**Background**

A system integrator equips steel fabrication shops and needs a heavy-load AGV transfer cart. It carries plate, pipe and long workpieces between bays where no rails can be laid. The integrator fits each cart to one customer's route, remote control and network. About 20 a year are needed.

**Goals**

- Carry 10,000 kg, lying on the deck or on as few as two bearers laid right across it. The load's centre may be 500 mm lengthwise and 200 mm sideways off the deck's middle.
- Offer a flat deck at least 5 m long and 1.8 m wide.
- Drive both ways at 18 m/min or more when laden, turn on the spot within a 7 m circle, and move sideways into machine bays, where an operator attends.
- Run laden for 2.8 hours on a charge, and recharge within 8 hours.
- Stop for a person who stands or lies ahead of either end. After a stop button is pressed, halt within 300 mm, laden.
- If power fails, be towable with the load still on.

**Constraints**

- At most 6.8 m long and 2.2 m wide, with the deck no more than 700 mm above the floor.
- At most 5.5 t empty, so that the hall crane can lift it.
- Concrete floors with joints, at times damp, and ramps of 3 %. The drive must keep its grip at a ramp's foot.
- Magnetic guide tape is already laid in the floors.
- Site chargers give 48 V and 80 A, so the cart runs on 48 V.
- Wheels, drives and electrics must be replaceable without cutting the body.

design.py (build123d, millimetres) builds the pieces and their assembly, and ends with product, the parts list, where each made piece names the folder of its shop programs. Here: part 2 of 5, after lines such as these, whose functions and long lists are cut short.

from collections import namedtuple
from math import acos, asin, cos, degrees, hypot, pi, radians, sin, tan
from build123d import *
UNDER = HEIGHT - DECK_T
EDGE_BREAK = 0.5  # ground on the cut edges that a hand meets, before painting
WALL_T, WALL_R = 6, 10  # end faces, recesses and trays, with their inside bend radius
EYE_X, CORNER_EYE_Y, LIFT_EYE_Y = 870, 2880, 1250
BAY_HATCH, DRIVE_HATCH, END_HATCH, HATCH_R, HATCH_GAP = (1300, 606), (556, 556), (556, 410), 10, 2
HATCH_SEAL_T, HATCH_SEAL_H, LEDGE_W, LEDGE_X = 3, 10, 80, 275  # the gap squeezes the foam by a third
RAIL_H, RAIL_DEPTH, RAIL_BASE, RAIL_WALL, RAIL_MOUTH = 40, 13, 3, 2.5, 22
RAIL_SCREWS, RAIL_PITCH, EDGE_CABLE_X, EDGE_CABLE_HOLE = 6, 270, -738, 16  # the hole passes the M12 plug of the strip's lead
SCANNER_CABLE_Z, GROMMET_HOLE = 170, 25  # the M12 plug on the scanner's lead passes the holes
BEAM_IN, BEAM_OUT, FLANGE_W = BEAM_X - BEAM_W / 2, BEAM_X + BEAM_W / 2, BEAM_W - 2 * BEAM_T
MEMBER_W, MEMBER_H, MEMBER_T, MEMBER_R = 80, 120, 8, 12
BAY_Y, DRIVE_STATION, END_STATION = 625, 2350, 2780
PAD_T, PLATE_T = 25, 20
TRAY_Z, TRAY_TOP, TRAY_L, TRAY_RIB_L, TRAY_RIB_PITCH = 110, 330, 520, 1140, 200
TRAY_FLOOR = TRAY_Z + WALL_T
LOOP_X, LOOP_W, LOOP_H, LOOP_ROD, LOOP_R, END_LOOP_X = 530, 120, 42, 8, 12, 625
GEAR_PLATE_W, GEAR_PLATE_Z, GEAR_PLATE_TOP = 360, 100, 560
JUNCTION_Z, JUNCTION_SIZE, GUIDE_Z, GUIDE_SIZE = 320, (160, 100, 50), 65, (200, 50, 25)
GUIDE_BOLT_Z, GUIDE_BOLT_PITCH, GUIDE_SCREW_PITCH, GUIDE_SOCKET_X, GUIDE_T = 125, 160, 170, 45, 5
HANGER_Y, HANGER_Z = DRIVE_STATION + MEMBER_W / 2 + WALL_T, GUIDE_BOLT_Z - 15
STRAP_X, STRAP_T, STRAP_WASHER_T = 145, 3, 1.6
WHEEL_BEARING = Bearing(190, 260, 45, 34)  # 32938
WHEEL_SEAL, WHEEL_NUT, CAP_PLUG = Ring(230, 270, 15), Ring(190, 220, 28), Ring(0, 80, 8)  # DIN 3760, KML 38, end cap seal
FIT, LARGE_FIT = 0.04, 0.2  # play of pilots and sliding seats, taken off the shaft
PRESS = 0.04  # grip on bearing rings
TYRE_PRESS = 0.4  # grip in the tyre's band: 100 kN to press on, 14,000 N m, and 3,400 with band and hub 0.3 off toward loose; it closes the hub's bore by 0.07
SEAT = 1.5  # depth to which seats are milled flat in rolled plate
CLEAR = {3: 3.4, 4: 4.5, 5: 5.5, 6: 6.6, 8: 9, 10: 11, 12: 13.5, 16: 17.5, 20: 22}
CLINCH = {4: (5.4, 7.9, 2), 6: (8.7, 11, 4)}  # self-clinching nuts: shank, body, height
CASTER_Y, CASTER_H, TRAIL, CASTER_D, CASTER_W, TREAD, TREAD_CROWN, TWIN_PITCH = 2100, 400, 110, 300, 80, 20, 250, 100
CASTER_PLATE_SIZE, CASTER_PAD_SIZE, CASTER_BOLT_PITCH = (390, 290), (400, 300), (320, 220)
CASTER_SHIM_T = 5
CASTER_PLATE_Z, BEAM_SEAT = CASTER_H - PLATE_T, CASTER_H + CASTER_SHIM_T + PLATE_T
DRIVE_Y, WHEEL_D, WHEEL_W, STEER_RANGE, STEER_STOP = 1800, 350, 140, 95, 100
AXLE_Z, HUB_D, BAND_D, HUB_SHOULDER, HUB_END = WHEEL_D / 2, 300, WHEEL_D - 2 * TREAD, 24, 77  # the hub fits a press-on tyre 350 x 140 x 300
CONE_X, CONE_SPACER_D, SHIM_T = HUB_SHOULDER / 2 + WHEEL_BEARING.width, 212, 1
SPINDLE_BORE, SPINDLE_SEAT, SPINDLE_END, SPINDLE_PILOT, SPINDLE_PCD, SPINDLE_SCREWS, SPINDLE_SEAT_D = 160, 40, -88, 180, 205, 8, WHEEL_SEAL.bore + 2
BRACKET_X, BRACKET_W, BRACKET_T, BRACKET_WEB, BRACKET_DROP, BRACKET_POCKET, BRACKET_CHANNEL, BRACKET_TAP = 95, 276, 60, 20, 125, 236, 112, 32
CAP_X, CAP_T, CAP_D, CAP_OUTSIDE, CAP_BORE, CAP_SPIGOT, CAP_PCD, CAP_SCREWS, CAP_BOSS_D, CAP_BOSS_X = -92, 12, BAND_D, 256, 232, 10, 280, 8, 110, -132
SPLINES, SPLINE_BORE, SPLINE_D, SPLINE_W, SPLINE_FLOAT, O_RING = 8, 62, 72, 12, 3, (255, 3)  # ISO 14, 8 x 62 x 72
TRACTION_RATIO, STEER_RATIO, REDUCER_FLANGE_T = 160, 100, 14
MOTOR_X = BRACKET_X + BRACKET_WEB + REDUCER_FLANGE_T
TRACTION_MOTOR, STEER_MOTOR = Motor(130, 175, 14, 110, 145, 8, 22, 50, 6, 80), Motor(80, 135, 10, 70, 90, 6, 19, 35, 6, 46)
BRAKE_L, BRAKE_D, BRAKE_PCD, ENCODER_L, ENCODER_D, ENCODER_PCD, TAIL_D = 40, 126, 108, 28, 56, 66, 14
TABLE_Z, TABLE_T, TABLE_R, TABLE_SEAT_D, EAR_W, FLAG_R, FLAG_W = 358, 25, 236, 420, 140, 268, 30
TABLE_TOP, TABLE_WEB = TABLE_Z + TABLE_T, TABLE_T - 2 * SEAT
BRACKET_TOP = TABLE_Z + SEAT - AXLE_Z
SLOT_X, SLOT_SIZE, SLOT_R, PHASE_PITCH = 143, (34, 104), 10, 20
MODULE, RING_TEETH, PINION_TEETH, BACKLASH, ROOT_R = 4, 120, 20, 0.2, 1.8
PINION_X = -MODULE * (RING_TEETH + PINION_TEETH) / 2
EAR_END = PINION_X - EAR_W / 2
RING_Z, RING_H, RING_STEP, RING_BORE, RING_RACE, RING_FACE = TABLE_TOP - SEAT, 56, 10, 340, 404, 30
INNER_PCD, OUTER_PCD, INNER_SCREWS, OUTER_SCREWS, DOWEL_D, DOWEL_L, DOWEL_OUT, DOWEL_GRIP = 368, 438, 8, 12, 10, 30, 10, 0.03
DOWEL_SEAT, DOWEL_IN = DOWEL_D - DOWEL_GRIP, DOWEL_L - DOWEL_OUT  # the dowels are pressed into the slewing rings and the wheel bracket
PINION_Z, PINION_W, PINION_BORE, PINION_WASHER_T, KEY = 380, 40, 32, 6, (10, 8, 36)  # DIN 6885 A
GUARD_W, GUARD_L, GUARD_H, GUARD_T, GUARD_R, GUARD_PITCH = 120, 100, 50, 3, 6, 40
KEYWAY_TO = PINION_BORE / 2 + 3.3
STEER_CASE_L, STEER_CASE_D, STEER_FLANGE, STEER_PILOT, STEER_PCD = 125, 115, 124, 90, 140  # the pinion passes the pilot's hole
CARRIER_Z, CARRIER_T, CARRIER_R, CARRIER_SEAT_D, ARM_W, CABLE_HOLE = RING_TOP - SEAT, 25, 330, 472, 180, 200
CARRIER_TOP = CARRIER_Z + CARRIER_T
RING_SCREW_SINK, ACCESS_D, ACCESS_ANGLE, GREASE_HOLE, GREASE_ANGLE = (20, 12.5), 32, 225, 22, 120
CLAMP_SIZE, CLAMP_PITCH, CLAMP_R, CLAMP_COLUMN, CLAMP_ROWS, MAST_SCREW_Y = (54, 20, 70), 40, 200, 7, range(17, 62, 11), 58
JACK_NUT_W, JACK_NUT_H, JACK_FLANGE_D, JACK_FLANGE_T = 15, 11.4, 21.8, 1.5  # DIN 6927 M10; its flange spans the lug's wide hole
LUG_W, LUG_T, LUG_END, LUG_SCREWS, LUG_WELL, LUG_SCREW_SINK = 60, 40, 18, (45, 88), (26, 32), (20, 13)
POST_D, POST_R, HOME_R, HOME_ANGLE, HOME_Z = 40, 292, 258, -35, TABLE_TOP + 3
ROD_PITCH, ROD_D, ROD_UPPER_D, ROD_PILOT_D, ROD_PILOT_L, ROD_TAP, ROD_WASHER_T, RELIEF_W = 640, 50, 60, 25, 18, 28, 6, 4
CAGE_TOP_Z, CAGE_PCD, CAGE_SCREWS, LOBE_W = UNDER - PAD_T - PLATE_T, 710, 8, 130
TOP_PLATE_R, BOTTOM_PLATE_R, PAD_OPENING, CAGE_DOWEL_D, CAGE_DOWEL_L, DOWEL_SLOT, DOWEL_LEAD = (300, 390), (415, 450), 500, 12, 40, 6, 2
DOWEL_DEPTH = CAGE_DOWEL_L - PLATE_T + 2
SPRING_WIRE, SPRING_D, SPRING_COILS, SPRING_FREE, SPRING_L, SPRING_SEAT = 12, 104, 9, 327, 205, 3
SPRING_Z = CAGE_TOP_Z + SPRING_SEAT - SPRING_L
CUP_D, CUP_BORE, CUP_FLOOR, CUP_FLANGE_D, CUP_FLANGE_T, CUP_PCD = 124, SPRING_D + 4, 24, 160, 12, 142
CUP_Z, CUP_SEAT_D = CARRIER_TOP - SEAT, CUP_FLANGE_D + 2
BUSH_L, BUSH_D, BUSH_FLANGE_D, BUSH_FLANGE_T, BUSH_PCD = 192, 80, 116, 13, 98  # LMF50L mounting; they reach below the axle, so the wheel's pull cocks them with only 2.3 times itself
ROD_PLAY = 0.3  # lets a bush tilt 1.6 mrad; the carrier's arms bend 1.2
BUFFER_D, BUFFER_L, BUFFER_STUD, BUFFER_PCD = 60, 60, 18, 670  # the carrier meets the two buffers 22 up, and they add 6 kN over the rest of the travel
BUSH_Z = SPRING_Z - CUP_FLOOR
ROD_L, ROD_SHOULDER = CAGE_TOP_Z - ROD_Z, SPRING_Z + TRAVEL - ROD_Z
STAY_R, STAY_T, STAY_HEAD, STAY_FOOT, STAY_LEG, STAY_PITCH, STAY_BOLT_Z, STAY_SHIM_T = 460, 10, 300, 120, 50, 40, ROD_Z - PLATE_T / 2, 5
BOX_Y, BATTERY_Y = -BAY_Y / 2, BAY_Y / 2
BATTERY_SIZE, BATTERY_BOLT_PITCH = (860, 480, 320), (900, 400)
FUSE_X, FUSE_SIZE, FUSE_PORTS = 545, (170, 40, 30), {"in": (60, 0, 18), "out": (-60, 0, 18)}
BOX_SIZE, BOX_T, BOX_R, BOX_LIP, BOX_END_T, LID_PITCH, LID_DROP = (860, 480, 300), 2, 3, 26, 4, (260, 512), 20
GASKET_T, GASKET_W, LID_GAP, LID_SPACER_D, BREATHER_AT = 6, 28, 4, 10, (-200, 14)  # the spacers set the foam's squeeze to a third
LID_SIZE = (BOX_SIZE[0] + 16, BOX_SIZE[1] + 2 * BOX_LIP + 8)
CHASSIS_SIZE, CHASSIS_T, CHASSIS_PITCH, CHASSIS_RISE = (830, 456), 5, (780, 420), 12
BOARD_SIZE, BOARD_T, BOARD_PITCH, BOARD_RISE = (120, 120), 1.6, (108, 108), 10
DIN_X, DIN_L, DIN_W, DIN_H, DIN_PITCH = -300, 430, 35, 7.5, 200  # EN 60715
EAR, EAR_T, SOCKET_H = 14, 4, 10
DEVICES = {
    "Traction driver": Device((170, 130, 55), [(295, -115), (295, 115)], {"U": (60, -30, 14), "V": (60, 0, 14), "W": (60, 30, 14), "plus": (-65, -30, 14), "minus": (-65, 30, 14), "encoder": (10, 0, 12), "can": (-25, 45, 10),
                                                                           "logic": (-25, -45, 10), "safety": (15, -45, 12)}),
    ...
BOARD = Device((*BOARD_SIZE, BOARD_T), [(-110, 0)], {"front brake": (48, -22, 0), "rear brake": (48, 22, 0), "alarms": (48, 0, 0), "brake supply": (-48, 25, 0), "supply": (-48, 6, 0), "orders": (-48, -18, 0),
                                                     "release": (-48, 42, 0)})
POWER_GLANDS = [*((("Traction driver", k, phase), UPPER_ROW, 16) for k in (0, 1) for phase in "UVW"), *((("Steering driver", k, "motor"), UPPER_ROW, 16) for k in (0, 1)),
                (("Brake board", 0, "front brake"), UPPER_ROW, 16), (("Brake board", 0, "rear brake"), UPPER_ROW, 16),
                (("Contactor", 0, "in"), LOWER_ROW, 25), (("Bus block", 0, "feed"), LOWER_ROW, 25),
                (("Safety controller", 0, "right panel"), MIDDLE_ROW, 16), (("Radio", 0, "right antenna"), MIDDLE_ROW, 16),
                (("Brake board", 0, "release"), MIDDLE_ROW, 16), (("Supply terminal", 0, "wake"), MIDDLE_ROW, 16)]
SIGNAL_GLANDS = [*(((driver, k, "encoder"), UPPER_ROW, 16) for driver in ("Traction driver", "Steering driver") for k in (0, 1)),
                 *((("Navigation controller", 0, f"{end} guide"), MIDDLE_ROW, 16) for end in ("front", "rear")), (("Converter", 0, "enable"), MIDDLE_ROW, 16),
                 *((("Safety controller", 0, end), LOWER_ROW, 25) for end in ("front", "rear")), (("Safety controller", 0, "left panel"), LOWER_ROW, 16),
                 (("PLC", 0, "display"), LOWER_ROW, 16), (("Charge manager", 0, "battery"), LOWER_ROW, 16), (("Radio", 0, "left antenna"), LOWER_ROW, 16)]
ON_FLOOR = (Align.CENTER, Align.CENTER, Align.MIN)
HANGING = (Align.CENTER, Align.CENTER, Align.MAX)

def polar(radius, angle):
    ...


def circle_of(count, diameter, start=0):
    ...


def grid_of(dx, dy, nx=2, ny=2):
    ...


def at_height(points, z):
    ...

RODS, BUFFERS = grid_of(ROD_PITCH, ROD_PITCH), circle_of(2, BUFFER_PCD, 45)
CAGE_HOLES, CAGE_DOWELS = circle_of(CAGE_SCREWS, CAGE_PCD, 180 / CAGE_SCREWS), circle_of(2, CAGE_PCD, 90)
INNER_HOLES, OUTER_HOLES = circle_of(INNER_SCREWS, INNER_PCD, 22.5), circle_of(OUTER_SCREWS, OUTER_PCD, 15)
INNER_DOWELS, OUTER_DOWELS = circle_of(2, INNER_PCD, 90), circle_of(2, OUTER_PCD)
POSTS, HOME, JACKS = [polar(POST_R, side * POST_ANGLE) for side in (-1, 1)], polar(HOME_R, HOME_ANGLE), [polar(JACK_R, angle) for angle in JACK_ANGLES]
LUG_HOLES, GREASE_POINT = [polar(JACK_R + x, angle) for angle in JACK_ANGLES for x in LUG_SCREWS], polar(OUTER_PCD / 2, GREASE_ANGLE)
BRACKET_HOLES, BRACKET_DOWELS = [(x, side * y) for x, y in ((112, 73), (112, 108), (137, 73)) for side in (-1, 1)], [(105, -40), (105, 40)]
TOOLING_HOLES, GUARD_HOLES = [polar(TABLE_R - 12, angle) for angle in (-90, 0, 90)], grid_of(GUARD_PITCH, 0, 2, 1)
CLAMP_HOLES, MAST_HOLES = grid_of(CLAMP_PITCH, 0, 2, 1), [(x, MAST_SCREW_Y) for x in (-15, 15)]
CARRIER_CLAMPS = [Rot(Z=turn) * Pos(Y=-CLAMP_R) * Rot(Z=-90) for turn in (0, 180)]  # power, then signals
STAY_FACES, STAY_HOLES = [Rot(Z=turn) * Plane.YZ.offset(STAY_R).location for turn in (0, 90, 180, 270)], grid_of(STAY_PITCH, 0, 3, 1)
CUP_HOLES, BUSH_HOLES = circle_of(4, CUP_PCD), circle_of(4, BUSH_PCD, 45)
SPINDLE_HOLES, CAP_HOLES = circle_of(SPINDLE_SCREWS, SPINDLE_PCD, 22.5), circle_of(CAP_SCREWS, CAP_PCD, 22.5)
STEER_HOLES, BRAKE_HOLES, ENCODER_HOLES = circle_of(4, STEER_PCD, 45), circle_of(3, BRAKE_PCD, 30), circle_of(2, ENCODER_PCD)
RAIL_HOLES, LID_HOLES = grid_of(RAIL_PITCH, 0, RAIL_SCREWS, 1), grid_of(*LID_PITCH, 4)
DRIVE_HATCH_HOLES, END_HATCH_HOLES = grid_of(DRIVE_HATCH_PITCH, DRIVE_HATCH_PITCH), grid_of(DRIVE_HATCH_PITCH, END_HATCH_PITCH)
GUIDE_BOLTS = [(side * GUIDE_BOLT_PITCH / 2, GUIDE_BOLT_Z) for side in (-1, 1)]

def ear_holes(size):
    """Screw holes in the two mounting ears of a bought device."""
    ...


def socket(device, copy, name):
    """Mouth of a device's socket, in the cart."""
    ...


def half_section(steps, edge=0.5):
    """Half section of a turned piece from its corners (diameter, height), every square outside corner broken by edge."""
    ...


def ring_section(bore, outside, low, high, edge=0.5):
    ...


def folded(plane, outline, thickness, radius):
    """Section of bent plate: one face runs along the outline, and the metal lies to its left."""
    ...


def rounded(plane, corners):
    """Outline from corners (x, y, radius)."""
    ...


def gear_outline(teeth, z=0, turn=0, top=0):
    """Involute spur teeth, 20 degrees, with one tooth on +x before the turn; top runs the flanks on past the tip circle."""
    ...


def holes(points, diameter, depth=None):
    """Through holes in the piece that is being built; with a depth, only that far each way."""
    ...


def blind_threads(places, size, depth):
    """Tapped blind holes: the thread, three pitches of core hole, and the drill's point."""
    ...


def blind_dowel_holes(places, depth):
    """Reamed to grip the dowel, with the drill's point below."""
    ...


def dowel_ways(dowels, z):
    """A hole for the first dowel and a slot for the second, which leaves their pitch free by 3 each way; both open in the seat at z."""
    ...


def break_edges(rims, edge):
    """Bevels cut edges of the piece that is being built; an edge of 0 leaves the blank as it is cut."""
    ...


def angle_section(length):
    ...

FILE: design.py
def make_tray_rib():
    return angle_section(TRAY_RIB_L)


def make_caster_pad():
    with BuildPart() as pad:
        with BuildSketch():
            RectangleRounded(*CASTER_PAD_SIZE, 30)
        extrude(amount=PLATE_T)
        holes(grid_of(*CASTER_BOLT_PITCH), 20)
    return pad.part


def make_caster_shim():
    """The six pads are levelled after welding. Each caster gets 2 to 8, which sets it within 0.5 of its height under the drive pads."""
    with BuildPart() as shim:
        with BuildSketch():
            RectangleRounded(*CASTER_PLATE_SIZE, 25)
        extrude(amount=CASTER_SHIM_T)
        holes(grid_of(*CASTER_BOLT_PITCH), CLEAR[20])
    return shim.part


def make_drive_pad_blank():
    with BuildPart() as blank:
        with BuildSketch():
            Rectangle(2 * BEAM_IN, DRIVE_STATION - LIFT_EYE_Y - MEMBER_W)
            RectangleRounded(PAD_OPENING, PAD_OPENING, 60, mode=Mode.SUBTRACT)
            with Locations(*RODS):
                Circle(30, mode=Mode.SUBTRACT)  # room for the rods' top screws
            with GridLocations(2 * BEAM_IN - 150, 0, 2, 1):
                SlotOverall(640, 90, rotation=90, mode=Mode.SUBTRACT)
        extrude(amount=PAD_T)
    return blank.part


def make_drive_pad():
    """One of the cage's dowels finds a hole, and the other a slot that leaves their pitch free by 3 each way."""
    width = CAGE_DOWEL_D + LARGE_FIT
    with BuildPart() as pad:
        add(make_drive_pad_blank())
        holes(CAGE_HOLES, 16)
        holes(DRIVE_HATCH_HOLES, 10)
        holes(CAGE_DOWELS[:1], width, DOWEL_DEPTH)
        with BuildSketch():
            with Locations(CAGE_DOWELS[1]):
                SlotCenterToCenter(DOWEL_SLOT, width, rotation=90)
        extrude(amount=DOWEL_DEPTH, mode=Mode.SUBTRACT)
        mouths = pad.faces().sort_by(Axis.Z)[0].inner_wires()
        chamfer([edge for mouth in mouths for x, y in CAGE_DOWELS if (mouth.center(CenterOf.BOUNDING_BOX) - Vector(x, y)).length < 1 for edge in mouth.edges()], DOWEL_LEAD)
    return pad.part


def tray(edge):
    with BuildPart() as sling:
        extrude(folded(Plane.XZ, [(-BEAM_IN, TRAY_TOP), (-BEAM_IN, TRAY_Z), (BEAM_IN, TRAY_Z), (BEAM_IN, TRAY_TOP)], WALL_T, WALL_R), TRAY_L / 2, both=True)
        break_edges(sling.edges().filter_by(Plane.XZ).filter_by_position(Axis.Z, TRAY_Z - 1, TRAY_TOP - 1), edge)
    return sling.part


def make_battery_tray(edge=EDGE_BREAK):
    with BuildPart() as sling:
        add(tray(edge))
        holes(grid_of(*BATTERY_BOLT_PITCH), CLEAR[10])
        holes([(FUSE_X + y, x) for x, y in ear_holes(FUSE_SIZE)], 5)
    return sling.part


def make_box_tray(edge=EDGE_BREAK):
    with BuildPart() as sling:
        add(tray(edge))
        holes(grid_of(*CHASSIS_PITCH), 6)
    return sling.part


def make_cable_loop():
    with BuildPart() as loop:
        with BuildLine(Plane.XZ) as path:
            FilletPolyline((-LOOP_W / 2, 0), (-LOOP_W / 2, -LOOP_H), (LOOP_W / 2, -LOOP_H), (LOOP_W / 2, 0), radius=LOOP_R)
        with BuildSketch(Plane.XY):
            with Locations((-LOOP_W / 2, 0)):
                Circle(LOOP_ROD / 2)
        sweep(path=path.line)
    return loop.part


def make_gear_plate(edge=EDGE_BREAK):
    """Carries the junction box and the static strap of one end."""
    with BuildPart() as plate:
        with BuildSketch():
            with Locations((0, (GEAR_PLATE_Z + GEAR_PLATE_TOP) / 2)):
                RectangleRounded(GEAR_PLATE_W, GEAR_PLATE_TOP - GEAR_PLATE_Z, 10)
        extrude(amount=WALL_T)
        break_edges(plate.edges().filter_by(Plane.XY), edge)
        holes([(0, SCANNER_CABLE_Z)], GROMMET_HOLE)
        holes([(x, JUNCTION_Z + y) for x, y in ear_holes(JUNCTION_SIZE)], 5)
        holes([(STRAP_X, GUIDE_BOLT_Z)], 6)
    return plate.part


def make_guide_hanger():
    """Holds the guide sensor just outside the drive unit's cage, 420 ahead of the leading caster wheels."""
    with BuildPart() as plate:
        with BuildSketch():
            with Locations((0, (HANGER_Z + GEAR_PLATE_TOP) / 2)):
                RectangleRounded(GUIDE_SIZE[0], GEAR_PLATE_TOP - HANGER_Z, 10)
        extrude(amount=WALL_T)
        holes(GUIDE_BOLTS, 6)
    return plate.part


def make_guide_bracket():
    """Its slots set the sensor 30 to 50 above the floor; at 40 it comes to 25 at the foot of a 2 degree ramp and to 55 at its crest, of a range of 60."""
    low, high = GUIDE_Z - 15, GUIDE_BOLT_Z + 22
    with BuildPart() as bracket:
        with BuildSketch():
            with Locations((0, (low + high) / 2)):
                RectangleRounded(GUIDE_SIZE[0], high - low, 6)
            with Locations(*GUIDE_BOLTS):
                SlotCenterToCenter(20, CLEAR[6], rotation=90, mode=Mode.SUBTRACT)
        extrude(amount=GUIDE_T)
        holes([(-GUIDE_SCREW_PITCH / 2, GUIDE_Z), (GUIDE_SCREW_PITCH / 2, GUIDE_Z)], 4)
    return bracket.part


# ---------------------------------------------------------------- suspension
def lobed_ring(inside, outside, lobe, blend):
    """A ring with a lobe to each rod."""
    with BuildSketch() as outline:
        Circle(outside)
        for turn in (45, -45):
            SlotCenterToCenter(hypot(ROD_PITCH, ROD_PITCH), lobe, rotation=turn)
        fillet([corner for corner in outline.vertices() if abs(hypot(corner.X, corner.Y) - outside) < 0.01 and min(abs(corner.X), abs(corner.Y)) > 1], blend)
        Circle(inside, mode=Mode.SUBTRACT)
    return outline.sketch


def make_cage_top_plate():
    with BuildPart() as plate:
        extrude(lobed_ring(*TOP_PLATE_R, LOBE_W, 30), PLATE_T)
        holes(RODS, ROD_PILOT_D)
        holes(RODS, SPRING_D + 2, SPRING_SEAT)
        holes(CAGE_HOLES, CLEAR[16])
        holes(CAGE_DOWELS, CAGE_DOWEL_D - DOWEL_GRIP)
        holes(LUG_HOLES, 12)
        holes(BUFFERS, 10)
    return plate.part


def make_jack_lug():
    """Two nuts, run down on these through the drive hatch, draw the carrier up and the wheel off the floor for service. The well lets each nut ride the whole travel under the hatch."""
    with BuildPart() as lug:
        with Locations((LUG_SCREWS[-1] / 2, 0)):
            Box(LUG_SCREWS[-1] + 2 * LUG_END, LUG_W, LUG_T, align=ON_FLOOR)
        holes([(x, 0) for x in (0, *LUG_SCREWS)], CLEAR[12])
        holes([(0, 0, LUG_T)], *LUG_WELL)
        holes([(x, 0) for x in LUG_SCREWS], *LUG_SCREW_SINK)
    return lug.part


def make_cage_bottom_plate(edge=EDGE_BREAK):
    """The droop stop. It lies below the traction motor, which can be drawn off its reducer in place."""
    with BuildPart() as plate:
        with BuildSketch():
            add(lobed_ring(*BOTTOM_PLATE_R, LOBE_W, 5))
            with PolarLocations(STAY_R - STAY_SHIM_T, 4):
                RectangleRounded(35, STAY_FOOT + 10, 4, align=(Align.MAX, Align.CENTER))
        extrude(amount=PLATE_T)
        break_edges(plate.edges().filter_by(Plane.XY), edge)
        holes(RODS, ROD_PILOT_D)
        blind_threads([Pos(Z=PLATE_T / 2) * face * Pos(x, 0, -STAY_SHIM_T) for face in STAY_FACES for x, _ in STAY_HOLES], 10, 20)
    return plate.part


def make_cage_stay():
    """Ties the rods' lower ends to the frame, so that they are beams on two supports; the cables pass through its window."""
    top, knee = UNDER - PAD_T - STAY_BOLT_Z, 30
    half = [(STAY_FOOT / 2, -18, 10), (STAY_FOOT / 2, knee, 40), (STAY_HEAD / 2, top, 0)]
    window = STAY_HEAD / 2 - STAY_LEG
    with BuildPart() as stay:
        extrude(rounded(Plane.XY, half + [(-x, y, r) for x, y, r in half[::-1]]), STAY_T, dir=(0, 0, 1))
        extrude(rounded(Plane.XY, [(0, knee + 40, 15), (window, top - 18, 10), (-window, top - 18, 10)]), STAY_T, dir=(0, 0, 1), mode=Mode.SUBTRACT)
        holes(STAY_HOLES, CLEAR[10])
    return stay.part


def make_stay_shim():
    """The unit goes in clear of the stays; each gap is then measured and filled, with 2 to 8."""
    with BuildPart() as shim:
        Box(STAY_FOOT, PLATE_T + 6, STAY_SHIM_T, align=ON_FLOOR)
        holes(STAY_HOLES, CLEAR[10])
    return shim.part


def make_guide_rod():
    """Its shoulder is the last stop, behind the buffers."""
    pilot, journal, top = ROD_PILOT_D - FIT, ROD_D - ROD_PLAY, ROD_L + SPRING_SEAT
    with BuildPart() as rod:
        revolve(half_section([(0, -ROD_PILOT_L), (pilot, -ROD_PILOT_L), (pilot, 0), (journal, 0), (journal, ROD_SHOULDER - RELIEF_W), (ROD_D - 1, ROD_SHOULDER - RELIEF_W),
                              (ROD_D - 1, ROD_SHOULDER), (ROD_UPPER_D, ROD_SHOULDER), (ROD_UPPER_D, top), (pilot, top), (pilot, ROD_L + ROD_PILOT_L), (0, ROD_L + ROD_PILOT_L)], 1), Axis.Z)
        blind_threads([Pos(Z=ROD_L + ROD_PILOT_L), Pos(Z=-ROD_PILOT_L) * Rot(X=180)], 16, ROD_TAP)
    return rod.part


def make_spring():
    with BuildPart() as spring:
        revolve(ring_section(SPRING_D - 2 * SPRING_WIRE, SPRING_D, 0, SPRING_L, 0), Axis.Z)
    return spring.part


def make_spring_cup():
    floor, seat, body, pilot = SPRING_Z - CUP_Z, BUSH_Z - CUP_Z, CUP_D - 0.3, BUSH_FLANGE_D + 0.2
    with BuildPart() as cup:
        revolve(half_section([(ROD_D + 2, seat), (pilot, seat), (pilot, seat - 3), (body, seat - 3), (body, 0), (CUP_FLANGE_D, 0), (CUP_FLANGE_D, CUP_FLANGE_T),
                              (CUP_BORE, CUP_FLANGE_T), (CUP_BORE, floor), (ROD_D + 2, floor)]), Axis.Z)
        holes(at_height(CUP_HOLES, 0), CLEAR[8], CUP_FLANGE_T)
        blind_threads([Pos(x, y, seat) * Rot(X=180) for x, y in BUSH_HOLES], 8, 15)
    return cup.part


def make_carrier_blank():
    with BuildPart() as blank:
        extrude(lobed_ring(CABLE_HOLE / 2, CARRIER_R, ARM_W, 40), CARRIER_T)
        holes(RODS, CUP_D)
        holes([polar(-PINION_X, ACCESS_ANGLE)], ACCESS_D)  # steered to 45 degrees, the pinion's bolt lies under it
        holes([GREASE_POINT], GREASE_HOLE)  # takes a grease gun's coupler from the drive hatch
    return blank.part


def make_carrier():
    """Nothing is welded to it. The cups' seats and bores are milled in one set-up, and the ring's seat opposite them."""
    with BuildPart() as carrier:
        add(make_carrier_blank())
        holes([(0, 0)], CARRIER_SEAT_D, SEAT)
        holes(at_height(RODS, CARRIER_T), CUP_SEAT_D, SEAT)
        holes([(x + dx, y + dy) for x, y in RODS for dx, dy in CUP_HOLES], 8)
        holes(OUTER_HOLES, CLEAR[12])
        holes(at_height(OUTER_HOLES, CARRIER_T), *RING_SCREW_SINK)  # the cables sweep over these heads
        dowel_ways(OUTER_DOWELS, SEAT)
        holes(POSTS, 16)
        holes(JACKS, 10)
        holes([clamp * Pos(hole) for clamp in CARRIER_CLAMPS for hole in CLAMP_HOLES], 6)
        holes([HOME], 12)  # M12 x 1 for the home sensor
    return carrier.part


def make_stop_post():
    with BuildPart() as post:
        Cylinder(POST_D / 2, CARRIER_Z - TABLE_Z, align=ON_FLOOR)
        holes([(0, 0)], CLEAR[16])
    return post.part


# ---------------------------------------------------------------- steered fork and drive wheel
def make_turntable_blank():
    """The ear carries the steering drive and meets the stop posts; the flag trips the home sensor."""
    with BuildPart() as blank:
        with BuildSketch() as outline:
            Circle(TABLE_R)
            RectangleRounded(-EAR_END, EAR_W, 20, align=(Align.MAX, Align.CENTER))
            RectangleRounded(FLAG_R, FLAG_W, 5, rotation=HOME_ANGLE, align=(Align.MIN, Align.CENTER))
            fillet([corner for corner in outline.vertices() if abs(hypot(corner.X, corner.Y) - TABLE_R) < 0.01 and abs(corner.Y) > 1], 10)
            with GridLocations(2 * SLOT_X, 0, 2, 1):
                RectangleRounded(*SLOT_SIZE, SLOT_R, mode=Mode.SUBTRACT)
        extrude(amount=TABLE_T)
        holes([(PINION_X, 0)], STEER_PILOT)
    return blank.part


def make_turntable():
    """Nothing is welded to it: the slewing ring and the wheel bracket are bolted to seats milled in its two faces."""
    with BuildPart() as table:
        add(make_turntable_blank())
        holes([(0, 0, 0), (0, 0, TABLE_T)], TABLE_SEAT_D, SEAT)
        holes(TOOLING_HOLES, CLEAR[6])
        holes(INNER_HOLES, 12)
        dowel_ways(INNER_DOWELS, TABLE_T - SEAT)
        dowel_ways(BRACKET_DOWELS, SEAT)
        holes(BRACKET_HOLES, CLEAR[16])
        holes(MAST_HOLES, 6)
        holes([(PINION_X + x, y) for x, y in STEER_HOLES], 8)
        blind_threads([Pos(EAR_END, y, TABLE_T / 2) * Rot(Y=-90) for y, _ in GUARD_HOLES], 6, 12)
    return table.part


def make_wheel_bracket_blank(allowance=0):
    top, half = BRACKET_TOP + allowance, BRACKET_W / 2
    with BuildPart() as blank:
        extrude(rounded(Plane.XY.offset(-SEAT), [(-half, -BRACKET_DROP, BRACKET_DROP), (half, -BRACKET_DROP, BRACKET_DROP), (half, top, 0), (-half, top, 0)]), BRACKET_T, dir=(0, 0, 1))
        holes([(0, 0)], SPINDLE_PILOT)
    return blank.part


def make_wheel_bracket():
    """One thick plate: the spindle seats on its inner face, the reducer in the pocket, and the motor's leads come down the channel."""
    def on_top(points):
        return [Pos(y, BRACKET_TOP, x - BRACKET_X) * Rot(X=-90) for x, y in points]

    with BuildPart() as bracket:
        add(make_wheel_bracket_blank())
        Cylinder(SPINDLE_SEAT_D / 2, SEAT, align=HANGING, mode=Mode.SUBTRACT)
        with Locations((0, 0, BRACKET_WEB)):
            Cylinder(BRACKET_POCKET / 2, BRACKET_T, align=ON_FLOOR, mode=Mode.SUBTRACT)
            Box(BRACKET_CHANNEL, BRACKET_TOP, BRACKET_T, align=(Align.CENTER, Align.MIN, Align.MIN), mode=Mode.SUBTRACT)
        holes(SPINDLE_HOLES, CLEAR[12])
        blind_threads(on_top(BRACKET_HOLES), 16, BRACKET_TAP)
        blind_dowel_holes(on_top(BRACKET_DOWELS), DOWEL_IN + 4)
    return bracket.part


def make_cable_mast():
    """Stands on the turntable, and holds the fork's cable clamp level with the carrier's two."""
    under, upright = CARRIER_TOP - RING_Z - WALL_T, 24
    with BuildPart() as mast:
        extrude(folded(Plane.YZ, [(-16, under), (upright, under), (upright, 0), (MAST_SCREW_Y + 16, 0)], WALL_T, WALL_R), CLAMP_SIZE[0] / 2 + 3, both=True)
        holes(CLAMP_HOLES, 6)
        holes(MAST_HOLES, CLEAR[6])
    return mast.part


def make_spindle():
    """Hollow, so that the reducer lies inside the wheel; M190 x 3 for the lock nut."""
    journal, pilot, pilot_end, relief = WHEEL_BEARING.bore, SPINDLE_PILOT - LARGE_FIT, BRACKET_X + BRACKET_WEB / 2, SPINDLE_BORE + 4
    with BuildPart() as spindle:
        revolve(half_section([(relief, SPINDLE_END), (journal, SPINDLE_END), (journal, CONE_X), (WHEEL_SEAL.bore, CONE_X), (WHEEL_SEAL.bore, BRACKET_X),
                              (pilot, BRACKET_X), (pilot, pilot_end), (SPINDLE_BORE, pilot_end), (SPINDLE_BORE, SPINDLE_SEAT), (relief, SPINDLE_SEAT)], 1), Axis.Z)
        blind_threads(at_height(SPINDLE_HOLES, BRACKET_X), 12, 24)
    return spindle.part


def make_cone_spacer():
    """Shorter than the hub's shoulder. The end play is measured, and shims are picked to leave 0.05 to 0.1 with the lock nut tight."""
    with BuildPart() as ring:
        revolve(ring_section(WHEEL_BEARING.bore + LARGE_FIT, CONE_SPACER_D, 0, HUB_SHOULDER - SHIM_T), Axis.Z)
    return ring.part


def make_wheel_hub():
    seat, land, seal_x, outer = WHEEL_BEARING.outside - PRESS, WHEEL_BEARING.outside - 18, HUB_END - WHEEL_SEAL.width, -WHEEL_W / 2
    with BuildPart() as hub:
        revolve(half_section([(seat, outer), (HUB_D + TYRE_PRESS, outer), (HUB_D + TYRE_PRESS, -outer), (BAND_D, -outer), (BAND_D, HUB_END), (WHEEL_SEAL.outside, HUB_END),
                              (WHEEL_SEAL.outside, seal_x), (seat, seal_x), (seat, HUB_SHOULDER / 2), (land, HUB_SHOULDER / 2), (land, -HUB_SHOULDER / 2), (seat, -HUB_SHOULDER / 2)], 1), Axis.Z)
        blind_threads([Pos(x, y, outer) * Rot(X=180) for x, y in CAP_HOLES], 10, 20)
    return hub.part


def spline_outline(z, play=0):
    with BuildSketch(Plane.XY.offset(z)) as outline:
        with PolarLocations(0, SPLINES // 2, angular_range=180):
            Rectangle(2 * SPLINE_D, SPLINE_W - play / 2)
        Circle((SPLINE_D - play) / 2, mode=Mode.INTERSECT)
        Circle((SPLINE_BORE - play) / 2)
    return outline.sketch


def make_drive_cap_blank():
    face, spigot, root = -WHEEL_W / 2, WHEEL_BEARING.outside - PRESS - LARGE_FIT, O_RING[0] + 0.2
    groove, plug = face + (CAP_SPIGOT - RELIEF_W) / 2, CAP_BOSS_X + CAP_PLUG.width
    with BuildPart() as blank:
        revolve(half_section([(SPLINE_BORE, plug), (CAP_PLUG.outside, plug), (CAP_PLUG.outside, CAP_BOSS_X), (CAP_BOSS_D, CAP_BOSS_X), (CAP_BOSS_D, CAP_X - CAP_T), (CAP_OUTSIDE, CAP_X - CAP_T),
                              (CAP_OUTSIDE, face - CAP_T), (CAP_D, face - CAP_T), (CAP_D, face), (spigot, face), (spigot, face + CAP_SPIGOT), (CAP_BORE, face + CAP_SPIGOT), (CAP_BORE, CAP_X),
                              (SPLINE_BORE, CAP_X)], 1), Axis.Z)
        revolve(ring_section(root, spigot + 2, groove, groove + RELIEF_W, 0), Axis.Z, mode=Mode.SUBTRACT)
    return blank.part


def make_drive_cap():
    """Closes the bearings, shuts the tyre's band in, and takes the reducer's torque to the hub through greased splines that float 3 each way, so only the wheel bearings locate the hub."""
    with BuildPart() as cap:
        add(make_drive_cap_blank())
        extrude(spline_outline(CAP_BOSS_X), CAP_X - CAP_BOSS_X, mode=Mode.SUBTRACT)
        holes(CAP_HOLES, CLEAR[10])
    return cap.part


def make_pinion_blank():
    with BuildPart() as blank:
        revolve(ring_section(PINION_BORE, MODULE * (PINION_TEETH + 2), 0, PINION_W, 1), Axis.Z)
    return blank.part


def make_pinion():
    with BuildPart() as pinion:
        add(make_pinion_blank())
        with BuildSketch() as teeth:
            add(gear_outline(PINION_TEETH, top=1))
            fillet(teeth.vertices().filter_by(lambda corner: hypot(corner.X, corner.Y) < MODULE * (PINION_TEETH / 2 - 1.2)), ROOT_R)
        extrude(amount=PINION_W, mode=Mode.INTERSECT)
        Box(KEYWAY_TO, KEY[0], PINION_W, align=(Align.MIN, Align.CENTER, Align.MIN), mode=Mode.SUBTRACT)
    return pinion.part


def make_pinion_washer():
    with BuildPart() as washer:
        Cylinder(44 / 2, PINION_WASHER_T, align=ON_FLOOR)
        holes([(0, 0)], CLEAR[10])
    return washer.part


def make_pinion_guard():
    """Screwed to the end of the turntable's ear, and open toward the slewing ring; the carrier closes it from above."""
    half, low = GUARD_W / 2, TABLE_T + 1
    with BuildPart() as guard:
        extrude(folded(Plane.XY.offset(low), [(GUARD_L, half), (-GUARD_T, half), (-GUARD_T, -half), (GUARD_L, -half)], GUARD_T, GUARD_R), GUARD_H - 1, dir=(0, 0, 1))
        Box(GUARD_T, GUARD_PITCH + 30, low, align=(Align.MAX, Align.CENTER, Align.MIN))
        holes([Pos(0, y, TABLE_T / 2) * Rot(Y=90) for y, _ in GUARD_HOLES], CLEAR[6], GUARD_T)
    return guard.part

# ---------------------------------------------------------------- electrical box
def make_box_shell():
    length, width, height = BOX_SIZE
    half = [(width / 2, 0), (width / 2, height - BOX_T), (width / 2 + BOX_LIP, height - BOX_T)]
    with BuildPart() as shell:
        extrude(folded(Plane.YZ, [(-y, z) for y, z in half[::-1]] + half, BOX_T, BOX_R), length / 2 - BOX_END_T, both=True)
        holes(grid_of(*CHASSIS_PITCH), CLEAR[6])
        holes(LID_HOLES, CLINCH[6][0])
    return shell.part


def box_end(glands):
    """Welded across the shell's end; its ears carry the gasket's land round the corners."""
    width, height = BOX_SIZE[1] / 2, BOX_SIZE[2]
    half = [(width, 0, BOX_R + BOX_T), (width, height - 12, 3), (width + BOX_LIP, height - 12, 3), (width + BOX_LIP, height, 0)]
    with BuildPart() as wall:
        extrude(rounded(Plane.XY, half + [(-y, z, r) for y, z, r in half[::-1]]), BOX_END_T, dir=(0, 0, 1))
        for port, z, thread in glands:
            holes([(socket(*port).Y - BOX_Y, z - TRAY_FLOOR)], thread)
    return wall.part


def make_power_wall():
    return box_end(POWER_GLANDS)


def make_signal_wall():
    with BuildPart() as wall:
        add(box_end(SIGNAL_GLANDS))
        holes([BREATHER_AT], 12)  # M12 x 1.5
    return wall.part


LID_FLAT = [side - 2 * (BOX_T + BOX_R) for side in LID_SIZE]


def make_box_lid(edge=EDGE_BREAK):
    """Its edges are turned down all round, so that water drips off outside the gasket."""
    with BuildPart() as lid:
        for plane, span, flat in ((Plane.XZ, LID_SIZE[0], LID_FLAT[1]), (Plane.YZ, LID_SIZE[1], LID_FLAT[0])):
            extrude(folded(plane, [(span / 2, BOX_T - LID_DROP), (span / 2, BOX_T), (-span / 2, BOX_T), (-span / 2, BOX_T - LID_DROP)], BOX_T, BOX_R), flat / 2, both=True)
        break_edges(lid.edges().group_by(Axis.Z)[0].filter_by(lambda rim: rim.length > BOX_T + 1), edge)
        holes(LID_HOLES, CLEAR[6])
    return lid.part


def make_lid_gasket():
    with BuildPart() as gasket:
        with BuildSketch():
            RectangleRounded(*LID_FLAT, 3)
            RectangleRounded(LID_FLAT[0] - 2 * GASKET_W, LID_FLAT[1] - 2 * GASKET_W, 10, mode=Mode.SUBTRACT)
        extrude(amount=GASKET_T)
        holes(LID_HOLES, LID_SPACER_D)
    return gasket.part


DEVICE_SCREWS = [(x + dx, y + dy) for device in DEVICES.values() for x, y in device.at for dx, dy in ear_holes(device.size)]
DIN_SCREWS = [(DIN_X, y) for _, y in grid_of(0, DIN_PITCH, 1, 3)]
BOARD_POSTS = [(BOARD.at[0][0] + x, BOARD.at[0][1] + y) for x, y in grid_of(*BOARD_PITCH)]


def make_chassis_plate():
    with BuildPart() as plate:
        with BuildSketch():
            RectangleRounded(*CHASSIS_SIZE, 8)
        extrude(amount=CHASSIS_T)
        holes(grid_of(*CHASSIS_PITCH), CLEAR[6])
        holes(DEVICE_SCREWS + DIN_SCREWS, 5)
        holes(BOARD_POSTS, 3)
    return plate.part


def make_brake_board():
    """Switches the two brakes from the safety controller's 24 V, and the alarms from the unswitched 24 V. A tow lead's 24 V opens both brakes through diodes, with nothing else alive."""
    with BuildPart() as board:
        with BuildSketch():
            RectangleRounded(*BOARD_SIZE, 3)
        extrude(amount=BOARD_T)
        holes(grid_of(*BOARD_PITCH), 3.2)
    return board.part


# ---------------------------------------------------------------- bought: fasteners and bearings
SOCKET_HEADS = {4: (7, 3), 5: (8.5, 4), 6: (10, 5), 8: (13, 6), 10: (16, 8), 12: (18, 10), 16: (24, 14)}  # head, key
BUTTON_HEADS = {3: (5.7, 1.65, 2), 4: (7.6, 2.2, 2.5), 5: (9.5, 2.75, 3), 6: (10.5, 3.3, 4)}  # head, height, key
HEX_HEADS = {6: (10, 4), 10: (16, 6.4), 20: (30, 12.5)}  # across flats, height


def hexagon(across, z=0):
    with BuildSketch(Plane.XY.offset(z)) as outline:
        RegularPolygon(across / 2, 6, major_radius=False)
    return outline.sketch


def make_cap_screw(size, length):
    head, key = SOCKET_HEADS[size]
    with BuildPart() as screw:
        revolve(half_section([(0, -length), (size, -length), (size, 0), (head, 0), (head, 0.9 * size), (head - 0.2 * size, size), (0, size)], 0), Axis.Z)
        extrude(hexagon(key, size), -0.55 * size, mode=Mode.SUBTRACT)
    return screw.part


def make_button_screw(size, length):
    head, height, key = BUTTON_HEADS[size]
    with BuildPart() as screw:
        with BuildSketch(Plane.XZ):
            with BuildLine():
                Polyline((0.2 * head, height), (0, height), (0, -length), (size / 2, -length), (size / 2, 0), (head / 2, 0), (head / 2, 0.15 * height))
                RadiusArc((0.2 * head, height), (head / 2, 0.15 * height), 0.55 * head)
            make_face()
        revolve(axis=Axis.Z)
        extrude(hexagon(key, height), -0.6 * height, mode=Mode.SUBTRACT)
    return screw.part


def make_flush_screw(size, length):
    with BuildPart() as screw:
        revolve(half_section([(0, -length), (size, -length), (size, -0.62 * size), (2.24 * size, 0), (0, 0)], 0), Axis.Z)
        extrude(hexagon(0.6 * size), -0.44 * size, mode=Mode.SUBTRACT)
    return screw.part


def make_hex_bolt(size, length):
    across, height = HEX_HEADS[size]
    with BuildPart() as bolt:
        extrude(hexagon(across), height)
        Cylinder(size / 2, length, align=HANGING)
    return bolt.part


def make_stud(size, length):
    """Threaded rod, or a set screw if it is short."""
    with BuildPart() as stud:
        Cylinder(size / 2, length, align=HANGING)
        if length < 2 * size:
            extrude(hexagon(size / 2), -0.4 * size, mode=Mode.SUBTRACT)
    return stud.part


def make_ring(bore, outside, width, edge=0):
    """Washers, spacers and dowels."""
    with BuildPart() as ring:
        revolve(ring_section(bore, outside, 0, width, edge), Axis.Z)
    return ring.part


def make_hex_nut(thread, across, height):
    with BuildPart() as nut:
        extrude(hexagon(across), height)
        Hole(thread / 2)
    return nut.part


def make_jack_nut():
    with BuildPart() as nut:
        extrude(hexagon(JACK_NUT_W), JACK_NUT_H)
        Cylinder(JACK_FLANGE_D / 2, JACK_FLANGE_T, align=ON_FLOOR)
        Hole(10 / 2)
    return nut.part


def make_lock_nut(size):
    with BuildPart() as nut:
        revolve(ring_section(size.bore, size.outside, 0, size.width, 1), Axis.Z)
        with PolarLocations(size.outside / 2, 4):
            Box(size.width / 2, size.width / 2, size.width, align=ON_FLOOR, mode=Mode.SUBTRACT)
    return nut.part


def make_eye(size):
    bar = (size.outside - size.inside) / 4
    with BuildPart() as eye:
        revolve(half_section([(0, -size.shank), (size.thread, -size.shank), (size.thread, 0), (size.collar, 0), (size.collar, 0.6 * bar), (0.6 * size.collar, 1.6 * bar), (0, 1.6 * bar)], 0), Axis.Z)
        with Locations((0, 0, size.outside / 2 + 1)):
            Torus(size.outside / 2 - bar, bar, rotation=(90, 0, 0))
    return eye.part


def raceway(size, z):
    """Diameter of a tapered roller bearing's cup, z from its back face."""
    return size.outside - (size.outside - size.bore) * (0.32 - 0.17 * z / size.cup)


def make_bearing_cup(size):
    with BuildPart() as cup:
        revolve(half_section([(raceway(size, 0), 0), (size.outside, 0), (size.outside, size.cup), (raceway(size, size.cup), size.cup)]), Axis.Z)
    return cup.part


def make_bearing_cone(size):
    """The inner ring with its rollers."""
    rib, play = (size.bore + size.outside) / 2, 0.06
    with BuildPart() as cone:
        revolve(half_section([(size.bore, 0), (rib - 4, 0), (raceway(size, 2) - play, 2), (raceway(size, size.cup) - play, size.cup), (rib, size.width - 2), (rib, size.width), (size.bore, size.width)]), Axis.Z)
    return cone.part


def make_lip_seal(size):
    bore, outside, width = size
    with BuildPart() as seal:
        revolve(half_section([(outside, 0), (outside, width), (bore + 2, width), (bore, 0.4 * width), (bore, 0.2 * width), (bore + 5, 0.2 * width), (bore + 7, 0.75 * width), (outside - 5, 0.75 * width), (outside - 5, 0)], 0), Axis.Z)
    return seal.part


def make_cap_plug():
    _, outside, width = CAP_PLUG
    with BuildPart() as plug:
        revolve(half_section([(0, 0), (outside, 0), (outside, width), (outside - 5, width), (outside - 5, 2), (0, 2)]), Axis.Z)
    return plug.part


def make_hatch_seal(size):
    with BuildPart() as seal:
        with BuildSketch():
            RectangleRounded(size[0] + 2 * HATCH_SEAL_T, size[1] + 2 * HATCH_SEAL_T, HATCH_R + HATCH_SEAL_T)
            RectangleRounded(*size, HATCH_R, mode=Mode.SUBTRACT)
        extrude(amount=HATCH_SEAL_H)
    return seal.part


def make_o_ring():
    with BuildPart() as ring:
        Torus((O_RING[0] + O_RING[1]) / 2, O_RING[1] / 2)
    return ring.part


def make_loop_clamp():
    """Split block with rubber inserts that grip each lead."""
    with BuildPart() as clamp:
        Box(*CLAMP_SIZE, align=ON_FLOOR)
        chamfer(clamp.edges().filter_by(Axis.Z), 2)
        holes(CLAMP_HOLES, CLEAR[6])
        holes([Pos(side * CLAMP_COLUMN, 0, z) * Rot(X=90) for side in (-1, 1) for z in CLAMP_ROWS], 9.4)
    return clamp.part


def make_grommet(bore, hole, outside, wall):
    lip = 3
    with BuildPart() as grommet:
        revolve(half_section([(bore, -lip), (outside, -lip), (outside, 0), (hole, 0), (hole, wall), (outside, wall), (outside, wall + lip), (bore, wall + lip)]), Axis.Z)
    return grommet.part


def make_slot_grommet():
    with BuildPart() as grommet:
        for grow, low, height in ((1.2, -4, 4), (0, 0, TABLE_WEB), (1.2, TABLE_WEB, 4)):
            with BuildSketch(Plane.XY.offset(low)):
                RectangleRounded(SLOT_SIZE[0] + 2 * grow, SLOT_SIZE[1] + 2 * grow, SLOT_R + grow)
                RectangleRounded(SLOT_SIZE[0] - 8, SLOT_SIZE[1] - 8, SLOT_R - 4, mode=Mode.SUBTRACT)
            extrude(amount=height)
    return grommet.part


def make_clinch_nut(size):
    shank, body, height = CLINCH[size]
    with BuildPart() as nut:
        revolve(half_section([(size, -0.9), (shank, -0.9), (shank, 0), (body, 0), (body, height), (size, height)], 0), Axis.Z)
    return nut.part


def make_edge_bushing():
    sleeve, flange = EDGE_CABLE_HOLE + 0.3, EDGE_CABLE_HOLE + 4
    with BuildPart() as bushing:
        revolve(half_section([(5, -2), (flange, -2), (flange, 0), (sleeve, 0), (sleeve, WALL_T + RAIL_BASE), (5, WALL_T + RAIL_BASE)]), Axis.Z)
    return bushing.part


def make_linear_bearing():
    with BuildPart() as bush:
        revolve(half_section([(ROD_D, -BUSH_L), (BUSH_D, -BUSH_L), (BUSH_D, -BUSH_FLANGE_T), (BUSH_FLANGE_D, -BUSH_FLANGE_T), (BUSH_FLANGE_D, 0), (ROD_D, 0)]), Axis.Z)
        holes(BUSH_HOLES, CLEAR[8])
    return bush.part


def make_buffer():
    with BuildPart() as buffer:
        revolve(half_section([(0, -BUFFER_L), (BUFFER_D, -BUFFER_L), (BUFFER_D, 0), (10, 0), (10, BUFFER_STUD), (0, BUFFER_STUD)], 1), Axis.Z)
    return buffer.part


def make_key():
    with BuildPart() as key:
        with BuildSketch(Plane.YZ):
            SlotOverall(KEY[2], KEY[0], rotation=90)
        extrude(amount=KEY[1])
    return key.part


# ---------------------------------------------------------------- bought: tyres and casters
RACE_D, RACE_H, HEAD_D, CROWN_Z, LEG_X, LEG_T, LEG_BOSS_R, CASTER_AXLE_D = 182, 30, 230, 328, 100, 16, 55, 50
SWIVEL_Z, CORE_D = CASTER_PLATE_Z - 16, CASTER_D - 2 * TREAD


def make_drive_tyre():
    side, shoulder = WHEEL_W / 2 - 1, 4
    with BuildPart() as tread:
        revolve(half_section([(BAND_D, -side), (WHEEL_D - 2 * shoulder, -side), (WHEEL_D, shoulder - side), (WHEEL_D, side - shoulder), (WHEEL_D - 2 * shoulder, side), (BAND_D, side)], 0), Axis.Z)
    return tread.part


def make_caster_plate():
    with BuildPart() as plate:
        with BuildSketch():
            RectangleRounded(*CASTER_PLATE_SIZE, 25)
        extrude(amount=PLATE_T)
        Cylinder(RACE_D / 2 - 1, RACE_H, align=HANGING)
        with Locations((0, 0, SWIVEL_Z - CASTER_PLATE_Z)):
            Torus(RACE_D / 2, 8)  # the ball row
        holes(grid_of(*CASTER_BOLT_PITCH), CLEAR[20])
    return plate.part


def make_caster_fork():
    front, back, low, gap = -HEAD_D / 2, TRAIL + LEG_BOSS_R, CASTER_D / 2 - LEG_BOSS_R, (TWIN_PITCH - CASTER_W) / 2 - 0.1
    leg = [(front, CROWN_Z, 0), (front, CROWN_Z - 30, 20), (TRAIL - LEG_BOSS_R + 20, low, 50), (back, low, 50), (back, CROWN_Z, 0)]
    with BuildPart() as fork:
        with Locations((0, front, CROWN_Z)):
            Box(2 * (LEG_X + LEG_T), back - front, PLATE_T, align=(Align.CENTER, Align.MIN, Align.MIN))
        revolve(ring_section(RACE_D + 2, HEAD_D - 4, CROWN_Z + PLATE_T, CASTER_PLATE_Z - 2, 0), Axis.Z)
        with Locations((0, 0, SWIVEL_Z)):
            Torus(RACE_D / 2, 8.05, mode=Mode.SUBTRACT)
        for x in (-LEG_X - LEG_T, LEG_X):
            extrude(rounded(Plane.YZ.offset(x), leg), LEG_T, dir=(1, 0, 0))
        with Locations(Pos(0, TRAIL, CASTER_D / 2) * Rot(Y=90)):
            Cylinder(CASTER_AXLE_D / 2, 2 * (LEG_X + LEG_T + 12))
            with Locations((0, 0, -TWIN_PITCH), (0, 0, 0), (0, 0, TWIN_PITCH)):
                Cylinder(CASTER_AXLE_D / 2 + 10, 2 * gap)
    return fork.part


def make_caster_core():
    side = CASTER_W / 2
    half = [(CASTER_AXLE_D + 0.1, side), (110, side), (120, 10), (CORE_D - 36, 10), (CORE_D - 26, side), (CORE_D, side)]
    with BuildPart() as core:
        revolve(half_section(half + [(d, -z) for d, z in half[::-1]]), Axis.Z)
    return core.part


def make_caster_tyre():
    """Crowned, so that it pivots on a small patch."""
    side = CASTER_W / 2 - 1
    edge = CASTER_D / 2 - TREAD_CROWN * (1 - cos(asin(side / TREAD_CROWN)))
    with BuildPart() as tread:
        with BuildSketch(Plane.XZ):
            with BuildLine():
                Polyline((edge, side), (CORE_D / 2, side), (CORE_D / 2, -side), (edge, -side))
                ThreePointArc((edge, -side), (CASTER_D / 2, 0), (edge, side))
            make_face()
        revolve(axis=Axis.Z)
    return tread.part


# ---------------------------------------------------------------- bought: slewing ring, reducers and motors
BALL_Z, RING_SINK = RING_H / 2, 6


def make_slewing_inner():
    top = RING_H - RING_STEP
    with BuildPart() as inner:
        revolve(ring_section(RING_BORE, RING_RACE - 2, 0, top, 1), Axis.Z)
        with Locations((0, 0, BALL_Z)):
            Torus(RING_RACE / 2, 8)  # the ball row
        holes(INNER_HOLES, CLEAR[12])
        holes(at_height(INNER_HOLES, top), 20, RING_SINK)
        blind_dowel_holes([Pos(x, y) * Rot(X=180) for x, y in INNER_DOWELS], DOWEL_IN + 4)
    return inner.part


def make_slewing_outer():
    root = MODULE * (RING_TEETH - 2.5)
    with BuildPart() as outer:
        extrude(gear_outline(RING_TEETH, RING_STEP, 180 / RING_TEETH), RING_FACE)
        with Locations((0, 0, RING_STEP)):
            Cylinder(root / 2 - 1, RING_H - RING_STEP, align=ON_FLOOR)
        holes([(0, 0)], RING_RACE + 2)
        with Locations((0, 0, BALL_Z)):
            Torus(RING_RACE / 2, 8.05, mode=Mode.SUBTRACT)
        holes(at_height(OUTER_HOLES, RING_H), 12, 28)
        blind_dowel_holes(at_height(OUTER_DOWELS, RING_H), DOWEL_IN + 4)
        with Locations((*GREASE_POINT, RING_H)):  # its grease nipple, DIN 71412 A, stands on the mounting face, sunk in the carrier
            add(make_hex_nut(2, 9, 4))
            Cylinder(3.25, 12, align=ON_FLOOR)
    return outer.part


def motor_holes(motor):
    return circle_of(4, motor.pcd, 45)


def motor_case(motor):
    """Flange on z = 0, shaft toward -z; the corners are fluted for the driver."""
    journal = motor.shaft + 3.1
    with BuildPart() as case:
        with BuildSketch():
            RectangleRounded(motor.frame, motor.frame, 6)
        extrude(amount=motor.length)
        with Locations(*at_height(grid_of(motor.frame, motor.frame), motor.flange)):
            flute = motor.frame - motor.pcd * cos(pi / 4) + 2.2 * motor.screw
            Box(flute, flute, motor.length, align=ON_FLOOR, mode=Mode.SUBTRACT)
        Cylinder((motor.pilot - FIT) / 2, 3, align=HANGING)
        revolve(half_section([(0, -3), (journal, -3), (journal, 20), (motor.rotor + 1, 20), (motor.rotor + 1, motor.length - 25), (journal, motor.length - 25), (journal, motor.length - 5), (0, motor.length - 5)], 0), Axis.Z, mode=Mode.SUBTRACT)
        holes(motor_holes(motor), CLEAR[motor.screw])
    return case.part


def motor_rotor(motor):
    journal = motor.shaft + 3
    with BuildPart() as rotor:
        revolve(half_section([(0, -motor.shaft_l), (motor.shaft, -motor.shaft_l), (motor.shaft, -3), (journal, -3), (journal, 20.1), (motor.rotor, 20.1), (motor.rotor, motor.length - 25.1),
                              (journal, motor.length - 25.1), (journal, motor.length - 6), (0, motor.length - 6)]), Axis.Z)
        with Locations((motor.shaft / 2, 0, -motor.shaft_l + 3)):
            Box(5, motor.key, motor.shaft_l - 12, align=ON_FLOOR)
    return rotor.part


PHASE_SOCKET = (SLOT_X - MOTOR_X, TRACTION_MOTOR.frame / 2 + 16 + SOCKET_H)  # along the motor, above its axis
STEER_SOCKETS = {"motor": (-10, 45), "encoder": (10, 110)}  # across and along the servo
TAIL_FLAT = TAIL_D / 2 - 1.5


def make_traction_motor():
    side, length = TRACTION_MOTOR.frame / 2, TRACTION_MOTOR.length
    with BuildPart() as case:
        add(motor_case(TRACTION_MOTOR))
        with Locations((0, side, 2)):
            Box(74, 16, 60, align=(Align.CENTER, Align.MIN, Align.MIN))  # terminal box
        with Locations(*[Pos(k * PHASE_PITCH, PHASE_SOCKET[1], PHASE_SOCKET[0]) * Rot(X=90) for k in (-1, 0, 1)]):
            Cylinder(8, SOCKET_H, align=ON_FLOOR)
        holes([(0, 0, length)], TAIL_D + 2, 6)
        holes(at_height(BRAKE_HOLES, length), 6, 14)
    return case.part


def make_traction_rotor():
    length, tail = TRACTION_MOTOR.length, BRAKE_L + ENCODER_L - 8
    with BuildPart() as rotor:
        add(motor_rotor(TRACTION_MOTOR))
        with Locations((0, 0, length - 6)):
            Cylinder(TAIL_D / 2, tail + 6, align=ON_FLOOR)
        with Locations((TAIL_FLAT, 0, length + 2)):
            Box(3, TAIL_D, tail, align=(Align.MIN, Align.CENTER, Align.MIN), mode=Mode.SUBTRACT)
    return rotor.part


def make_tail_disc(diameter, width):
    """Brake disc or encoder hub, driven by the flat on the motor's tail."""
    with BuildPart() as disc:
        with BuildSketch():
            Circle(diameter / 2)
            Circle(TAIL_D / 2, mode=Mode.SUBTRACT)
            with Locations((TAIL_FLAT, 0)):
                Rectangle(2, TAIL_D - 2, align=(Align.MIN, Align.CENTER))
        extrude(amount=width)
    return disc.part


def make_brake():
    with BuildPart() as brake:
        revolve(half_section([(30, 0), (BRAKE_D, 0), (BRAKE_D, BRAKE_L), (30, BRAKE_L), (30, 16.1), (92, 16.1), (92, 5.9), (30, 5.9)]), Axis.Z)
        holes(BRAKE_HOLES, CLEAR[6])
        holes(at_height(ENCODER_HOLES, BRAKE_L), 4, 10)
        with Locations(Pos(0, BRAKE_D / 2 + SOCKET_H, BRAKE_L / 2) * Rot(X=90)):
            Cylinder(6, SOCKET_H + 2, align=ON_FLOOR)
        with Locations(Pos(BRAKE_D / 2 - 2, 0, BRAKE_L - 14) * Rot(Y=90)):  # the hand release, reached through a service opening
            Box(20, 44, 10, align=ON_FLOOR)
            Cylinder(4, 45, align=ON_FLOOR)
            with Locations((0, 0, 45)):
                Sphere(10)
    return brake.part


def make_encoder():
    with BuildPart() as encoder:
        revolve(half_section([(18, 0), (ENCODER_PCD + 12, 0), (ENCODER_PCD + 12, 4), (ENCODER_D, 4), (ENCODER_D, ENCODER_L), (0, ENCODER_L), (0, 22), (18, 22), (18, 18.1), (36.1, 18.1), (36.1, 3.9), (18, 3.9)]), Axis.Z)
        holes(ENCODER_HOLES, CLEAR[4])
        with Locations(Pos(0, ENCODER_D / 2 + SOCKET_H, ENCODER_L / 2) * Rot(X=90)):
            Cylinder(6, SOCKET_H + 2, align=ON_FLOOR)
    return encoder.part


def make_steering_servo():
    with BuildPart() as case:
        add(motor_case(STEER_MOTOR))
        with Locations(*[Pos(x, STEER_MOTOR.frame / 2 + SOCKET_H, z) * Rot(X=90) for x, z in STEER_SOCKETS.values()]):
            Cylinder(8, SOCKET_H + 2, align=ON_FLOOR)
    return case.part


def make_reducer_input(motor, coupling, sun, reach):
    """Keyed coupling and sun shaft, measured from the motor's flange."""
    low = -motor.shaft_l - 8
    with BuildPart() as shaft:
        revolve(half_section([(0, -reach), (sun, -reach), (sun, low), (coupling, low), (coupling, -6), (motor.shaft, -6), (motor.shaft, -motor.shaft_l), (0, -motor.shaft_l)]), Axis.Z)
        with Locations((motor.shaft / 2, 0, -motor.shaft_l)):
            Box(5.4, motor.key, motor.shaft_l, align=ON_FLOOR, mode=Mode.SUBTRACT)
    return shaft.part


TRACTION_CARRIER_X, TRACTION_LIP_X = MOTOR_X - TRACTION_MOTOR.shaft_l - 8.1, CAP_X + 16
STEER_CARRIER_Z = -STEER_CASE_L + STEER_MOTOR.shaft_l + 8.1
STEER_SHAFT_END = PINION_Z + PINION_W - 2 - TABLE_Z
KEY_Z, KEY_SEAT = PINION_Z + PINION_W / 2 - 1, PINION_BORE / 2 - 5


def make_traction_reducer():
    face, body, pilot, flange = BRACKET_X + BRACKET_WEB, SPINDLE_BORE - 4, SPINDLE_BORE - FIT, SPINDLE_PCD + 28
    with BuildPart() as case:
        revolve(half_section([(130.1, TRACTION_LIP_X), (90.1, TRACTION_LIP_X), (90.1, CAP_X + 8), (body, CAP_X + 8), (body, face - 40), (pilot, face - 40), (pilot, face), (flange, face), (flange, MOTOR_X),
                              (TRACTION_MOTOR.pilot, MOTOR_X), (TRACTION_MOTOR.pilot, MOTOR_X - 4), (50.1, MOTOR_X - 4), (50.1, TRACTION_CARRIER_X + 0.1), (130.1, TRACTION_CARRIER_X + 0.1)]), Axis.Z)
        holes(SPINDLE_HOLES, CLEAR[12])
        holes(at_height(motor_holes(TRACTION_MOTOR), MOTOR_X), TRACTION_MOTOR.screw, 14)
    return case.part


def make_traction_output():
    shoulder, end = CAP_X + SPLINE_FLOAT, CAP_BOSS_X + CAP_PLUG.width
    with BuildPart() as shaft:
        revolve(half_section([(0, shoulder), (90, shoulder), (90, TRACTION_LIP_X + 0.1), (130, TRACTION_LIP_X + 0.1), (130, TRACTION_CARRIER_X), (21, TRACTION_CARRIER_X), (21, 0), (0, 0)]), Axis.Z)
        extrude(spline_outline(end, LARGE_FIT), shoulder - end)
    return shaft.part


def make_steering_reducer():
    low, pilot = -STEER_CASE_L, STEER_PILOT - FIT
    with BuildPart() as case:
        with BuildSketch():
            RectangleRounded(STEER_FLANGE, STEER_FLANGE, 8)
        extrude(amount=-REDUCER_FLANGE_T)
        revolve(half_section([(0, low), (STEER_CASE_D, low), (STEER_CASE_D, 0), (pilot, 0), (pilot, 10), (0, 10)]), Axis.Z)
        revolve(half_section([(0, low), (STEER_MOTOR.pilot, low), (STEER_MOTOR.pilot, low + 4), (36.1, low + 4), (36.1, STEER_CARRIER_Z - 0.1), (90.1, STEER_CARRIER_Z - 0.1), (90.1, -14.9),
                              (40.1, -14.9), (40.1, 10), (0, 10)], 0), Axis.Z, mode=Mode.SUBTRACT)
        holes(STEER_HOLES, CLEAR[8])
        holes(at_height(motor_holes(STEER_MOTOR), low), STEER_MOTOR.screw, 14)
    return case.part


def make_steering_output():
    seat = PINION_Z - TABLE_Z
    with BuildPart() as shaft:
        revolve(half_section([(13, STEER_CARRIER_Z), (90, STEER_CARRIER_Z), (90, -15), (40, -15), (40, seat), (PINION_BORE - FIT, seat), (PINION_BORE - FIT, STEER_SHAFT_END), (0, STEER_SHAFT_END), (0, -40), (13, -40)]), Axis.Z)
        holes([(0, 0, STEER_SHAFT_END)], 10, 24)
        with Locations((KEY_SEAT, 0, KEY_Z - TABLE_Z)):
            add(make_key(), mode=Mode.SUBTRACT)
    return shaft.part


HOME_L = CARRIER_TOP + 30 - HOME_Z
